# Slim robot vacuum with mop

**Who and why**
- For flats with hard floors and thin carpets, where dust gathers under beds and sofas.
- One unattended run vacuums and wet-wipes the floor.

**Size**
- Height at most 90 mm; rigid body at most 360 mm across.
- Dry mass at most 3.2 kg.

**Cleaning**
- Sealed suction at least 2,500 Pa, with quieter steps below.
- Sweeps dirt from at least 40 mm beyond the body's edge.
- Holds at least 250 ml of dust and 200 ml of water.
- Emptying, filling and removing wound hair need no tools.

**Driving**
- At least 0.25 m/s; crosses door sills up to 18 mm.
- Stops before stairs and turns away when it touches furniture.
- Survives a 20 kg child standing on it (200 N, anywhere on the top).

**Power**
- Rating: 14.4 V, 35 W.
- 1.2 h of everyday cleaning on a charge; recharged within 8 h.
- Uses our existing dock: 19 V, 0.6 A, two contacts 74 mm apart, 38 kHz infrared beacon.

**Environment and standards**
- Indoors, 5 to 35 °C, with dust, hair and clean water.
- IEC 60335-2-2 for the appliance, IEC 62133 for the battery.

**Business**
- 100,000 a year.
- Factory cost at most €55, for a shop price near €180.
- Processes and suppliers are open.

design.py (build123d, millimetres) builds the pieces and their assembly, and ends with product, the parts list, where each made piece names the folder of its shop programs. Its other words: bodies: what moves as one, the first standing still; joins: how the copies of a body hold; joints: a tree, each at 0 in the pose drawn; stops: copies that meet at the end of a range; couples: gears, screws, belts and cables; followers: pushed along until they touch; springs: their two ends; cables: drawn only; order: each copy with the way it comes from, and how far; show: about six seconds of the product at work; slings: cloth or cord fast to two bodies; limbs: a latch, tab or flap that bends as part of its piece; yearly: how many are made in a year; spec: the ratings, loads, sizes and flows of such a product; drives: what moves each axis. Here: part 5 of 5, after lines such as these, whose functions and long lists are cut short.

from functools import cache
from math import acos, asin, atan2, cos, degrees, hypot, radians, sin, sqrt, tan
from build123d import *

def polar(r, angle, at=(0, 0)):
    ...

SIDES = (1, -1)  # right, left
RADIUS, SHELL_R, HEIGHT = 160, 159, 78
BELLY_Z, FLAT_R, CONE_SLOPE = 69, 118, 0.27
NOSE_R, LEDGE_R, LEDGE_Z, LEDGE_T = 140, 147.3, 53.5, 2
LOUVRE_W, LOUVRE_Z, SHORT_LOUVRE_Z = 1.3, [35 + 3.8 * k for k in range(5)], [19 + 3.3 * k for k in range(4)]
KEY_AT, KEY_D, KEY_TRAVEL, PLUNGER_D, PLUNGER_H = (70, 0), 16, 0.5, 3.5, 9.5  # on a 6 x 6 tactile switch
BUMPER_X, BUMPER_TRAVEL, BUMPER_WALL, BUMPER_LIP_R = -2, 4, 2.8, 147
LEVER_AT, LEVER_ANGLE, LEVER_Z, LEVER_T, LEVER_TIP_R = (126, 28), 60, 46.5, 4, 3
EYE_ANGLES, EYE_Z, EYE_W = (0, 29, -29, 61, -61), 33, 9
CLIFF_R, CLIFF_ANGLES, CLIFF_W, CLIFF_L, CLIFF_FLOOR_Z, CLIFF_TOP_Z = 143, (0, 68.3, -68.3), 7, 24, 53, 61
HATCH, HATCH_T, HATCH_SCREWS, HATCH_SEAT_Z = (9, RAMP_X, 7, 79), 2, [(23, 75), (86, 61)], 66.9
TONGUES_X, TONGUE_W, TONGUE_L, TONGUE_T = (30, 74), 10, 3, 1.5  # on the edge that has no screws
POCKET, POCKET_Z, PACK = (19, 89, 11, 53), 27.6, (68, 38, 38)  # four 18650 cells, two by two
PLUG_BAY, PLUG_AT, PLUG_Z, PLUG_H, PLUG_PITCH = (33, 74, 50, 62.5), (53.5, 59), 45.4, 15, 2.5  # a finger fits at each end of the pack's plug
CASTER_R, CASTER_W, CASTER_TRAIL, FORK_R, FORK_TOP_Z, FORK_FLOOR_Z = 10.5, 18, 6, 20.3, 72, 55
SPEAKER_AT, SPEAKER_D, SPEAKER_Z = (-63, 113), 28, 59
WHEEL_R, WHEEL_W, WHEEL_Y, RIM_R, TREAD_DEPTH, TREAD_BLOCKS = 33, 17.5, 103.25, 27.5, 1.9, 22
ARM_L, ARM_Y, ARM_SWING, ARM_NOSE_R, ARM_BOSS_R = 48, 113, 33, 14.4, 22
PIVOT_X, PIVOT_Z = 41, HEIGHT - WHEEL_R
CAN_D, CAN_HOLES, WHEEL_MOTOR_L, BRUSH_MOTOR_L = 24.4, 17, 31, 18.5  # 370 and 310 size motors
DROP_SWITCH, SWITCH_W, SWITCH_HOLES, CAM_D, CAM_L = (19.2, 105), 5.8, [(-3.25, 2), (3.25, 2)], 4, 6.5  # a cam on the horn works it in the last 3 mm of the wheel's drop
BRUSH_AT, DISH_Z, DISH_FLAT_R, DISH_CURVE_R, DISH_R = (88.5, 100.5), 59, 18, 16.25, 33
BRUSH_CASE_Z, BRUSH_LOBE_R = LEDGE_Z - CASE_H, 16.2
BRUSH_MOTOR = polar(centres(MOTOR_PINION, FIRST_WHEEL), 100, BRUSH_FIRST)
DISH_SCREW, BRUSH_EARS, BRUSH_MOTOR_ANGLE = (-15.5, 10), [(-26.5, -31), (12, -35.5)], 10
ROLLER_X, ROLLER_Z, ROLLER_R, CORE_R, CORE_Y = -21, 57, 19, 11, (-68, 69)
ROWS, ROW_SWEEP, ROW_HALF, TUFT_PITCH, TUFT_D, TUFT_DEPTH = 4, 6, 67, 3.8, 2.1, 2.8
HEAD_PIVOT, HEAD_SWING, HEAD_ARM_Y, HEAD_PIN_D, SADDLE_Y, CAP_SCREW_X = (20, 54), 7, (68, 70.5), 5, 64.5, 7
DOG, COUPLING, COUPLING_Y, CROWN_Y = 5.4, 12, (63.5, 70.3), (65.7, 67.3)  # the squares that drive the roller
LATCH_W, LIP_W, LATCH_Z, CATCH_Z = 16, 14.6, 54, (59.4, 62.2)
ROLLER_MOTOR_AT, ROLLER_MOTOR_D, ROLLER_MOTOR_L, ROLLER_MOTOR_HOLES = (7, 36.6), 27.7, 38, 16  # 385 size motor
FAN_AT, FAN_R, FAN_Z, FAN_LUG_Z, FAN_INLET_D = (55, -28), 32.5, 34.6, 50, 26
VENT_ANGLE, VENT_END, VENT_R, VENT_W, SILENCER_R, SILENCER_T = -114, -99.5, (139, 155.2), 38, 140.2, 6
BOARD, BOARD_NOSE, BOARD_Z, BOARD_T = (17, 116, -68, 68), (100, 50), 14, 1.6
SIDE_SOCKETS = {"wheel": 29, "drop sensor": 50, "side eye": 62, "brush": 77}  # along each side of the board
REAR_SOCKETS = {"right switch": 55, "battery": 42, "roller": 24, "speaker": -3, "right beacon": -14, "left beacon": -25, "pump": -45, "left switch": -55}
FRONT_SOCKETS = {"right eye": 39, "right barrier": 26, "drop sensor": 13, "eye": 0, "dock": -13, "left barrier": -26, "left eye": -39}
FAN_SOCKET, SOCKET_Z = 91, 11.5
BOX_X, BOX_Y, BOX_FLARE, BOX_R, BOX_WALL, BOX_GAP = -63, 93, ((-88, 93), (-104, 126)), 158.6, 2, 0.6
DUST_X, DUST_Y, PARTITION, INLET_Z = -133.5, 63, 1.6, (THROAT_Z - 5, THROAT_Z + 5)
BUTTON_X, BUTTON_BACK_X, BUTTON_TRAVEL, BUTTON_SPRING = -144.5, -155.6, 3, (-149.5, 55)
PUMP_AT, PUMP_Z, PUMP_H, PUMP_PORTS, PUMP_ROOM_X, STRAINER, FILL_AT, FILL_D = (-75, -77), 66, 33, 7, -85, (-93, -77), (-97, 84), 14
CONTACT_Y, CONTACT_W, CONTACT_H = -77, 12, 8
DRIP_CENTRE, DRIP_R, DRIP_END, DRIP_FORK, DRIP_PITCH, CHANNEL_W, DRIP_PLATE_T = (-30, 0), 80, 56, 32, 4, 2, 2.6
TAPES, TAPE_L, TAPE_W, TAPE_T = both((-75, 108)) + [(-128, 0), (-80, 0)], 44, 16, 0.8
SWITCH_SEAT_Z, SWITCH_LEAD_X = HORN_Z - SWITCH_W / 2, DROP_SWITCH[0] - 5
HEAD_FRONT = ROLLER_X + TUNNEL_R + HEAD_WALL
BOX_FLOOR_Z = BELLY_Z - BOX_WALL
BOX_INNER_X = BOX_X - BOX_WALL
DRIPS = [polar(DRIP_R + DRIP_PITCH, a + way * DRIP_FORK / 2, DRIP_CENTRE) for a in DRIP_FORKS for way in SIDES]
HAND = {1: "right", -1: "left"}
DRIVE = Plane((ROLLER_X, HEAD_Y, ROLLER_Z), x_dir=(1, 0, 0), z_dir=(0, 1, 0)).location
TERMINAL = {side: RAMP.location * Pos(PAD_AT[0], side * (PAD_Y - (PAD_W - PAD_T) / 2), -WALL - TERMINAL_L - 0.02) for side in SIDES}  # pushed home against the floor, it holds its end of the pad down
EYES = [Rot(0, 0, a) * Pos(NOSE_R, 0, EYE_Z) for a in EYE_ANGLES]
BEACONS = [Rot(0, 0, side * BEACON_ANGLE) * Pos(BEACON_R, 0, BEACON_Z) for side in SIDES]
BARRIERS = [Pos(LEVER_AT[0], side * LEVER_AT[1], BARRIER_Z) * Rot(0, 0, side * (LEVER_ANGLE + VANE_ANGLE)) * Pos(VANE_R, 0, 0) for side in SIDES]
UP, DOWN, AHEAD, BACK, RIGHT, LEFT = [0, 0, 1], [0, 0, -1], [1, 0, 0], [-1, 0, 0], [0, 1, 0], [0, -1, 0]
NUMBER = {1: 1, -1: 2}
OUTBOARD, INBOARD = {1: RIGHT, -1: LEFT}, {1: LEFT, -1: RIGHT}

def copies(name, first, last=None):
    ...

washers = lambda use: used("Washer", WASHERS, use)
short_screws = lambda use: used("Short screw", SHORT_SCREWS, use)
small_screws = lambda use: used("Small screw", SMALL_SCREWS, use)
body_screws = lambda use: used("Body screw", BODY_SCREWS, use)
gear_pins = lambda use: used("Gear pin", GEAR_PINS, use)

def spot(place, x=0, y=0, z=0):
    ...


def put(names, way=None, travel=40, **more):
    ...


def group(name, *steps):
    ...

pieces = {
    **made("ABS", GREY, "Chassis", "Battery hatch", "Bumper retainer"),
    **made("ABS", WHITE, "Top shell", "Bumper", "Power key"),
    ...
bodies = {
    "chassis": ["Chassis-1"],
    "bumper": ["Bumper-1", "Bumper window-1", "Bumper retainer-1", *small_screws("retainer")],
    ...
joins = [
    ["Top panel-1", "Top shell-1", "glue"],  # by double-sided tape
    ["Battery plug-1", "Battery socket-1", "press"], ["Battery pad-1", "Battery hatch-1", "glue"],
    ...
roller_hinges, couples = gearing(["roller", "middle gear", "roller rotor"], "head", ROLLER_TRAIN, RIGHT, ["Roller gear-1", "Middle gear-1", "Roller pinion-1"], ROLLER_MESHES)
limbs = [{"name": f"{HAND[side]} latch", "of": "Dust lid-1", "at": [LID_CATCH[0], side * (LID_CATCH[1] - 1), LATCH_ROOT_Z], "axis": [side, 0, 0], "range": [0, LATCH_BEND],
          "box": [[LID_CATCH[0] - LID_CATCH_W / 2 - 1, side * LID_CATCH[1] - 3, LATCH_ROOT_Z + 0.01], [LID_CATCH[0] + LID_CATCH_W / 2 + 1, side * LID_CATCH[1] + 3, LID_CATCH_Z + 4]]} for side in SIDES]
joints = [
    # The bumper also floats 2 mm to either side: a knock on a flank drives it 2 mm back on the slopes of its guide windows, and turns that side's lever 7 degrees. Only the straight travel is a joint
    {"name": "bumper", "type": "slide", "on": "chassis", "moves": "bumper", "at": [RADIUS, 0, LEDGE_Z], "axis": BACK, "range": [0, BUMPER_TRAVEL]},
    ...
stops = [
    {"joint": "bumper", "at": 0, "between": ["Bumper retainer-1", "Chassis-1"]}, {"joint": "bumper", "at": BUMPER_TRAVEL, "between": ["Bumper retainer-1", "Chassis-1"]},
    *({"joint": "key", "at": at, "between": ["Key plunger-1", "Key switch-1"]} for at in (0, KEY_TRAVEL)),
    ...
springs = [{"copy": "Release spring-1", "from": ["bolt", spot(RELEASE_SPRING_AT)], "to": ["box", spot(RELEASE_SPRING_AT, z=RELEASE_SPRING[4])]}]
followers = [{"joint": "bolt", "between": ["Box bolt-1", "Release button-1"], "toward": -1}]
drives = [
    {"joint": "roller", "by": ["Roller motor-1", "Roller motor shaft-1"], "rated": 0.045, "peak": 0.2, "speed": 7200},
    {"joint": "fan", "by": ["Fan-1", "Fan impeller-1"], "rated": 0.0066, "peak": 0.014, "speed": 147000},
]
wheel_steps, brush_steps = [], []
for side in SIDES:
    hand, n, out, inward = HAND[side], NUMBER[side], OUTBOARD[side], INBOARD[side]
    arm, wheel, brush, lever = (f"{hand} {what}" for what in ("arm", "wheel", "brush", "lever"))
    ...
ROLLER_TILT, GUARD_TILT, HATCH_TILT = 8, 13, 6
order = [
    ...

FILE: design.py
    group("caster", put("Caster fork-1"), put("Caster stem-1", UP), put("Caster roller-1", UP), put("Caster axle-1", RIGHT), put("Stem ring-1", DOWN)),
    put("Battery socket-1", DOWN, 60), put(short_screws("socket"), DOWN, 60),
    *brush_steps, put(body_screws("brush cases"), DOWN, 60), put(body_screws("dishes"), UP),
    group("roller motor", put(["Roller motor-1", "Roller motor shaft-1"]), put("Roller pinion-1", RIGHT)),
    group("roller gear cover", put("Roller gear cover-1"), put(gear_pins("roller gear"), LEFT)),
    group("roller drive", put("Roller gear case-1"), put(["Bearing outer-3", "Bearing inner-3"], RIGHT), put(gear_pins("middle gear"), RIGHT), put("@roller motor", LEFT, 60), put(copies("Roller motor screw", 2), RIGHT),
          put("Roller gear-1", RIGHT), put("Middle gear-1", RIGHT), put("@roller gear cover", RIGHT), put(small_screws("roller cover"), RIGHT), put("Roller coupling-1", LEFT)),
    group("roller", put("Roller core-1"), *(put(row, way) for row, way in zip(copies("Bristle row", ROWS), (UP, AHEAD, DOWN, BACK))), put(["Bearing outer-4", "Bearing inner-4"], LEFT), put("Roller end cap-1", LEFT)),  # tuft by tuft
    group("head", put("Head housing-1"), put("Bellows-1", BACK), put("Dirt port-1", BACK), put("Throat seal-1", BACK), put("@roller drive", RIGHT, 60), put(short_screws("roller case"), RIGHT)),
    put("@head", path=[[0, 0, -90]]), put(copies("Pivot cap", 2), DOWN, 60), put(short_screws("caps"), DOWN, 60),
    *wheel_steps, put(body_screws("carriers"), DOWN, 60),
    group("fan", put(["Fan-1", "Fan impeller-1"]), put(copies("Fan grommet", 3), in_place="threaded")),  # squeezed and pulled through the lugs
    put("@fan", DOWN, 70), put(washers("fan"), DOWN, 60), put(short_screws("fan"), DOWN, 60),
    put("Bay contacts-1", DOWN), put("Speaker-1", DOWN, 70),
    group("duct", put("Duct-1"), put("Duct cover-1", DOWN), put("Duct seal-1", BACK), put("Fan seal-1", UP)),
    group("exhaust", put("Exhaust duct-1"), put("Exhaust filter-1", DOWN), put("Exhaust tray-1", DOWN), put("Exhaust seal-1", AHEAD)),
    put("@exhaust", DOWN, 60), put(small_screws("exhaust"), DOWN), put("@duct", DOWN, 50), put(small_screws("duct"), DOWN),
    put(copies("Light barrier", 2), DOWN, 60), put(short_screws("barriers"), DOWN, 60), put(copies("Obstacle sensor", len(EYES)), DOWN),
    *(step for n in (1, 2) for step in (group(f"lever {n}", put(f"Bumper lever-{n}"), put(f"Bumper spring-{n}", [-sin(radians(LEVER_ANGLE)), (3 - 2 * n) * cos(radians(LEVER_ANGLE)), 0])), put(f"@lever {n}", DOWN, 60))),
    put(washers("levers"), DOWN, 60), put(short_screws("levers"), DOWN, 60),
    group("board", put("Main board-1"), put(["Key switch-1", "Key plunger-1"], DOWN)), put("@board", DOWN), put(short_screws("board"), DOWN), put("Power key-1", DOWN),
    group("box top", put("Box top-1"), put("Fill plug-1", DOWN)),
    group("dust lid", put("Dust lid-1"), put("Lid seal-1", UP)),
    group("filters", put("Filter tray-1"), put("Tray seal-1", AHEAD), put("Foam filter-1", DOWN), put("HEPA filter-1", DOWN)),
    group("release", put("Box bolt-1"), put("Release button-1", BACK)),
    group("box", put("Box body-1"), put("Drip plate-1", UP), put(copies("Magnet", 2), UP), put(copies("Pump seal", 2), DOWN, 60), put("Pump-1", DOWN, 60), put("Box contacts-1", DOWN), put("Inlet flap-1", path=[[-2, 0, 0], [0, 0, -50]]), put("Release spring-1", DOWN), put("@release", DOWN),
          put("@box top", DOWN), put("@filters", DOWN), put("@dust lid", DOWN), put("Hinge cap-1", DOWN)),
    put("@box", BACK, 120),
    group("top", put("Top shell-1"), put(copies("Beacon receiver", 2), UP, 50), put(short_screws("beacons"), UP, 50), put("Right side window-1", RIGHT), put("Left side window-1", LEFT), put("Top panel-1", DOWN)),
    put("@top", DOWN, 70), put(body_screws("top"), UP),
    group("bumper", put("Bumper-1"), put("Bumper window-1", AHEAD, 160)),
    put("@bumper", AHEAD, 180), put("Bumper retainer-1", UP), put(small_screws("retainer"), UP),
    # What follows goes in from outside, and so comes out for cleaning or exchange with the robot shut
    group("hatch", put("Battery hatch-1"), put("Battery pad-1", DOWN)),
    put("Battery pack-1", UP, 60), put("Battery plug-1", UP),
    put("@hatch", turn={"at": [0, HATCH[2] - 0.3, BELLY_Z - HATCH_T], "axis": AHEAD, "angle": HATCH_TILT}, path=[[0, *polar(TONGUE_L + 0.3, HATCH_TILT)], [0, 0, 30]]), put(short_screws("hatch"), UP),
    put("@caster", UP, 50),
    put("@roller", turn={"at": [ROLLER_X, sum(CROWN_Y) / 2, ROLLER_Z], "axis": BACK, "angle": ROLLER_TILT}, path=[[0, *polar(5, 180 - ROLLER_TILT)], [0, 0, 45]]),
    group("guard", put("Roller guard-1"), put(copies("Guard wire", 2), UP), put("Scraper-1", UP), put("Scraper strip-1", UP), put(short_screws("guard"), UP)),
    put("@guard", UP, turn={"at": [HEAD_FRONT + 0.3, 0, CATCH_Z[1]], "axis": RIGHT, "angle": GUARD_TILT}),
    put("@right brush", UP), put("@left brush", UP),
    group("tail roller", put("Tail axle-1"), put("Tail roller-1", RIGHT)),
    group("mop", put("Mop holder-1"), put(copies("Magnet", 3, 4), DOWN), put(copies("Holder clip", 2), DOWN), put("@tail roller", UP), put(copies("Mop tape", len(TAPES)), UP), put("Mop cloth-1", UP)),
    put("@mop", UP),
]


def lead(d, colour, *corners, on="chassis"):
    """A cable that runs straight between its corners and rounds each one."""
    points = [Vector(c) for c in corners]
    legs = [b - a for a, b in zip(points, points[1:])]
    ways = [leg.normalized() for leg in legs]
    turns = [0, *(tan(radians(a.get_angle(b)) / 2) for a, b in zip(ways, ways[1:])), 0]
    through = [(points[0], ways[0])]
    for k in range(1, len(legs)):
        radius = min(12 * d, *(legs[j].length / max(turns[j] + turns[j + 1], 0.01) for j in (k - 1, k)))
        back, before, after = radius * turns[k], ways[k - 1], ways[k]
        middle = [(points[k] + (after - before).normalized() * (hypot(radius, back) - radius), (before + after).normalized())] if turns[k] > 0.6 else []
        through += [(points[k] - before * back, before), *middle, (points[k] + after * back, after)]
    through.append((points[-1], ways[-1]))
    through = [p for p, q in zip(through, through[1:]) if (q[0] - p[0]).length > 0.8] + through[-1:]
    return {"d": d, "finish": f"{colour} rubber", "through": [[on, [round(v, 3) for v in at], [round(v, 4) for v in way]] for at, way in through]}


def twin(d, shift, *corners, on="chassis"):
    """A red and a black wire side by side."""
    return [lead(d, colour, *(Vector(c) + Vector(shift) * way for c in corners), on=on) for colour, way in (("red", 1), ("black", -1))]


def loop(d, colour, body, start, start_way, end, end_way):
    """A cable that hangs free between a moving body and the board."""
    return {"d": d, "finish": f"{colour} rubber", "through": [[body, list(start), start_way], ["chassis", list(end), end_way]]}


def to_side(x, side, run=7):
    return (x, side * (BOARD[3] + run), SOCKET_Z), (x, side * BOARD[3], SOCKET_Z)


def to_rear(name, shift=0, run=8):
    return (BOARD[0] - run, REAR_SOCKETS[name] + shift, SOCKET_Z), (BOARD[0], REAR_SOCKETS[name] + shift, SOCKET_Z)


def to_front(name, shift=0, run=8):
    return (BOARD[1] + run, FRONT_SOCKETS[name] + shift, SOCKET_Z), (BOARD[1], FRONT_SOCKETS[name] + shift, SOCKET_Z)


def from_pack(k):
    """Wire k leaves the pack's round shoulder, goes through plug and socket, and on under the pocket; each pole is drawn as one wire."""
    x, y, z, r = PLUG_AT[0] - PLUG_PITCH * k, PLUG_AT[1], PLUG_Z + PLUG_H + 4.2, 9.3
    shoulder = (sum(POCKET[2:]) + PACK[1]) / 2 - r + sqrt(r * r - (z - POCKET_Z - PACK[2] + r) ** 2)
    return (x, shoulder, z), (x, y, z), (x, y, PLUG_Z + PLUG_H), (x, y, 27), (x, y, 22.5), (x, REAR_SOCKETS["battery"] + PLUG_PITCH * k, 22.5)


def from_eye(angle):
    return [(*polar(NOSE_R - 4.1, angle), z) for z in (EYE_Z - 4, SOCKET_Z)]


def turned_back(socket, z=22):
    """Over the board's back and round its edge into a socket."""
    return (*socket[0][:2], z), *socket


# Rails: pack 14.4 V, 2.5 A running, through a 5 A fuse and a main switch (P-MOSFET); dock 19 V 0.6 A through the pads; 5 V 2 A from the AP63205, which pack or dock feeds; 3.3 V 0.6 A from the AMS1117.
# Charger: a BQ24650 that needs no controller, 0.5 A up to 16.76 V, with precharge for a flat pack and a cut-off by the pack's thermistor.
# The key turns the main switch on, and only a steady pulse from the controller keeps it on: a long press, a low pack or a hung program cuts all drives and rails. Off, the pack gives 0.04 mA.
# The pack's five wires (two plus, thermistor, two minus) part at the keyed plug under the hatch. The 12 V motors get 12 V or less from the pack by pulse width.
# Wheel motors: a DRV8870 bridge each, 2 A limit; a red and a black wire for the motor, four cores for its Hall encoder. Drop switches: two wires each to the controller, which halts the drives when a wheel hangs out 24 mm.
# Roller motor (3 A stalled) and side brush motors (0.6 A): low-side MOSFETs with flyback diodes, and a shunt each by which a jam is found; a red and a black wire each.
# Fan: 14.4 V 1.5 A to its own driver, and two cores for speed command and tacho. Pump: 5 V 0.1 A by a MOSFET, through the spring contacts.
# A shunt in the pack's lead tells the controller the whole draw: it lowers the fan's speed command to keep that within 35 W, and holds the fan to 10 W in everyday cleaning.
# Three drop sensors (four cores) and five obstacle sensors (five, with the beacon's): 3.3 V, an analogue input each, and lamps that one MOSFET pulses, so that daylight is subtracted.
# Two light barriers and two beacon receivers: 3.3 V, three cores each; a receiver shares the input of the side sensor's beacon on its side.
# Speaker: PAM8302 amplifier. A short press of the key pauses all drives; there are no brakes.
cables = [
    *(lead(1.2, colour, *from_pack(k), *turned_back(to_rear("battery", PLUG_PITCH * k), 22.5))
      for k, colour in enumerate(("red", "red", "white", "black", "black"), -2)),
    *(loop(1.4, colour, "head", spot(DRIVE * Pos(*ROLLER_MOTOR_AT), y=way * (ROLLER_MOTOR_D / 2 - 3), z=-ROLLER_MOTOR_L - 1.5), LEFT, to_rear("roller", 1.25 * way)[1], AHEAD) for colour, way in (("red", 1), ("black", -1))),
    *(lead(1.3, colour, (*polar(FAN_R, -35 + 3.5 * k, FAN_AT), 38), (*polar(FAN_R + 16, -35 + 3.5 * k, FAN_AT), 38), (95 + 2 * k, -80, 30), *to_side(FAN_SOCKET + 2 * k, -1, 12)) for colour, k in (("red", 1), ("black", 0), ("grey", -1))),
    *twin(1, (0, 0.6, 0), (BOX_X + 4.2, CONTACT_Y + 4, 30), (-54, CONTACT_Y + 4, 30), (-54, CONTACT_Y + 4, 23), (-49.5, CONTACT_Y - 1, SOCKET_Z), (-20, CONTACT_Y - 1, SOCKET_Z), *to_rear("pump", run=14)),
    *twin(1, (0, 0.6, 0), (PUMP_AT[0] - 3, PUMP_AT[1], PUMP_Z - PUMP_H), (PUMP_AT[0] - 3, PUMP_AT[1], 28.5), (BOX_INNER_X - 1.4, CONTACT_Y, 28.5), on="box"),
    *twin(1, (0.6, 0.6, 0), (*SPEAKER_AT, SPEAKER_Z - 5.5), (*SPEAKER_AT, 30), (-53, 100, SOCKET_Z), (-53, 70, SOCKET_Z), *to_rear("speaker", run=45)),
    lead(1.5, "grey", *from_eye(0), to_front("eye")[1]),
    lead(1.5, "grey", (CLIFF_R, 0, CLIFF_FLOOR_Z), (CLIFF_R, 0, 46), (CLIFF_R, 8, 38), (CLIFF_R, 8, 28), (CLIFF_R, 2.8, 17), (132, 2.8, 17), *to_front("drop sensor")),
]
for side in SIDES:
    hand, n = HAND[side], NUMBER[side]
    here = lambda x, y, z: (x, side * y, z)
    terminals = [(*polar(CAN_D / 2 - 3, BRUSH_MOTOR_ANGLE + a, (BRUSH_AT[0] + BRUSH_MOTOR[0], BRUSH_AT[1] + BRUSH_MOTOR[1])), way) for a, way in ((-90, 1), (90, -1))]
    tab, under_tab = (spot(TERMINAL[side], z=z) for z in (-5, -11))
    barrier = spot(BARRIERS[n - 1], 4.1, 0, -8.5)
    beacon, beacon_z = [spot(BEACONS[n - 1], x, 0, 1) for x in (-2.5, -14)], SOCKET_Z + 2.5
    round_ribs = (-50, 70, beacon_z) if side > 0 else (-14, -82, beacon_z)
    cliff = polar(CLIFF_R, CLIFF_ANGLES[1])
    cables += [
        *(loop(d, colour, f"{hand} arm", here(PIVOT_X + x, ARM_Y - WHEEL_MOTOR_L - 4, PIVOT_Z - 9.7), DOWN, to_side(SIDE_SOCKETS["wheel"] + x, side)[1], INBOARD[side]) for d, colour, x in ((1.2, "red", -2.6), (1.2, "black", 0), (1.8, "grey", 2.8))),
        *twin(1, (0, 0, 0.55), here(DROP_SWITCH[0], DROP_SWITCH[1], 15.2), here(SWITCH_LEAD_X, DROP_SWITCH[1], 14), here(SWITCH_LEAD_X, 82, 13), here(9, 70, SOCKET_Z), *to_rear(f"{hand} switch")),
        lead(1.5, "grey", here(*cliff, CLIFF_FLOOR_Z), here(*cliff, 27), here(61, 131, 16), here(61, 116, SOCKET_Z), here(61, 88, SOCKET_Z), *to_side(SIDE_SOCKETS["drop sensor"], side)),
        lead(1.5, "grey", *from_eye(side * EYE_ANGLES[3]), here(66, 86, SOCKET_Z), *to_side(SIDE_SOCKETS["side eye"], side)),
        lead(1.5, "grey", *from_eye(side * EYE_ANGLES[1]), here(125, 52, SOCKET_Z), *to_front(f"{hand} eye", run=9)),
        lead(1.4, "grey", barrier, (*barrier[:2], 22), *turned_back(to_front(f"{hand} barrier"))),
        lead(1.4, "grey", *beacon, here(-51, 86, beacon_z), round_ribs, *to_rear(f"{hand} beacon", run=47 if side > 0 else 21)),
        lead(1.2, "red" if side > 0 else "black", tab, under_tab, (*under_tab[:2], 23), *turned_back(to_front("dock", side))),
        *(lead(1.1, "red" if way > 0 else "black", here(x, y, BRUSH_CASE_Z - BRUSH_MOTOR_L - 1.5), here(x, y, SOCKET_Z), to_side(SIDE_SOCKETS["brush"] + way, side)[1]) for x, y, way in terminals),
    ]

product = {
    "name": "Robot vacuum and mop",
    "yearly": 100000,
    "pieces": pieces,
    "bodies": bodies,
    "joins": joins,
    "joints": joints,
    "limbs": limbs,
    "stops": stops,
    "couples": couples,
    "followers": followers,
    "springs": springs,
    "slings": [["Bellows-1", "chassis", "head"]],  # fast to both, it folds as the head floats
    "drives": drives,
    "cables": cables,
    "order": order,
    "show": [
        {"move": {"key": KEY_TRAVEL}, "seconds": 0.2},
        {"move": {"key": 0}, "seconds": 0.2},
        {"move": {"right wheel": -360, "left wheel": -360, "right brush": 540, "left brush": 540, "roller": -1440, "fan": 3600, "caster roller": -360 * WHEEL_R / CASTER_R}, "seconds": 2.5, "steady": True},
        {"move": {"bumper": BUMPER_TRAVEL}, "seconds": 0.3},
        {"move": {"bumper": 0, "right wheel": -180, "left wheel": -540, "caster": 90, "right brush": 720, "left brush": 720, "roller": -2160, "fan": 5400}, "seconds": 1, "steady": True},
        {"move": {"right arm": ARM_SWING, "left arm": ARM_SWING, "head": HEAD_SWING, "caster": 0}, "seconds": 1},
        {"move": {"right arm": 0, "left arm": 0, "head": 0, "release": BUTTON_TRAVEL}, "seconds": 0.8},
        {"move": {"box": 70}, "seconds": 1},
    ],
    "spec": {"grams": 2856, "size": [None, None, HEIGHT], "volts": 14.4, "watts": 35, "run_hours": 1.2, "flows": [
        {"of": "air", "in": [ROLLER_X - ROLLER_R - 4, 0, sum(INLET_Z) / 2], "out": [*polar(SHELL_R - 1.5, VENT_ANGLE + 1), LOUVRE_Z[2]]},
        {"of": "water", "in": [*STRAINER, BOX_FLOOR_Z - 2], "out": [*DRIPS[2], BELLY_Z + DRIP_PLATE_T - 0.5]},
    ]},
}
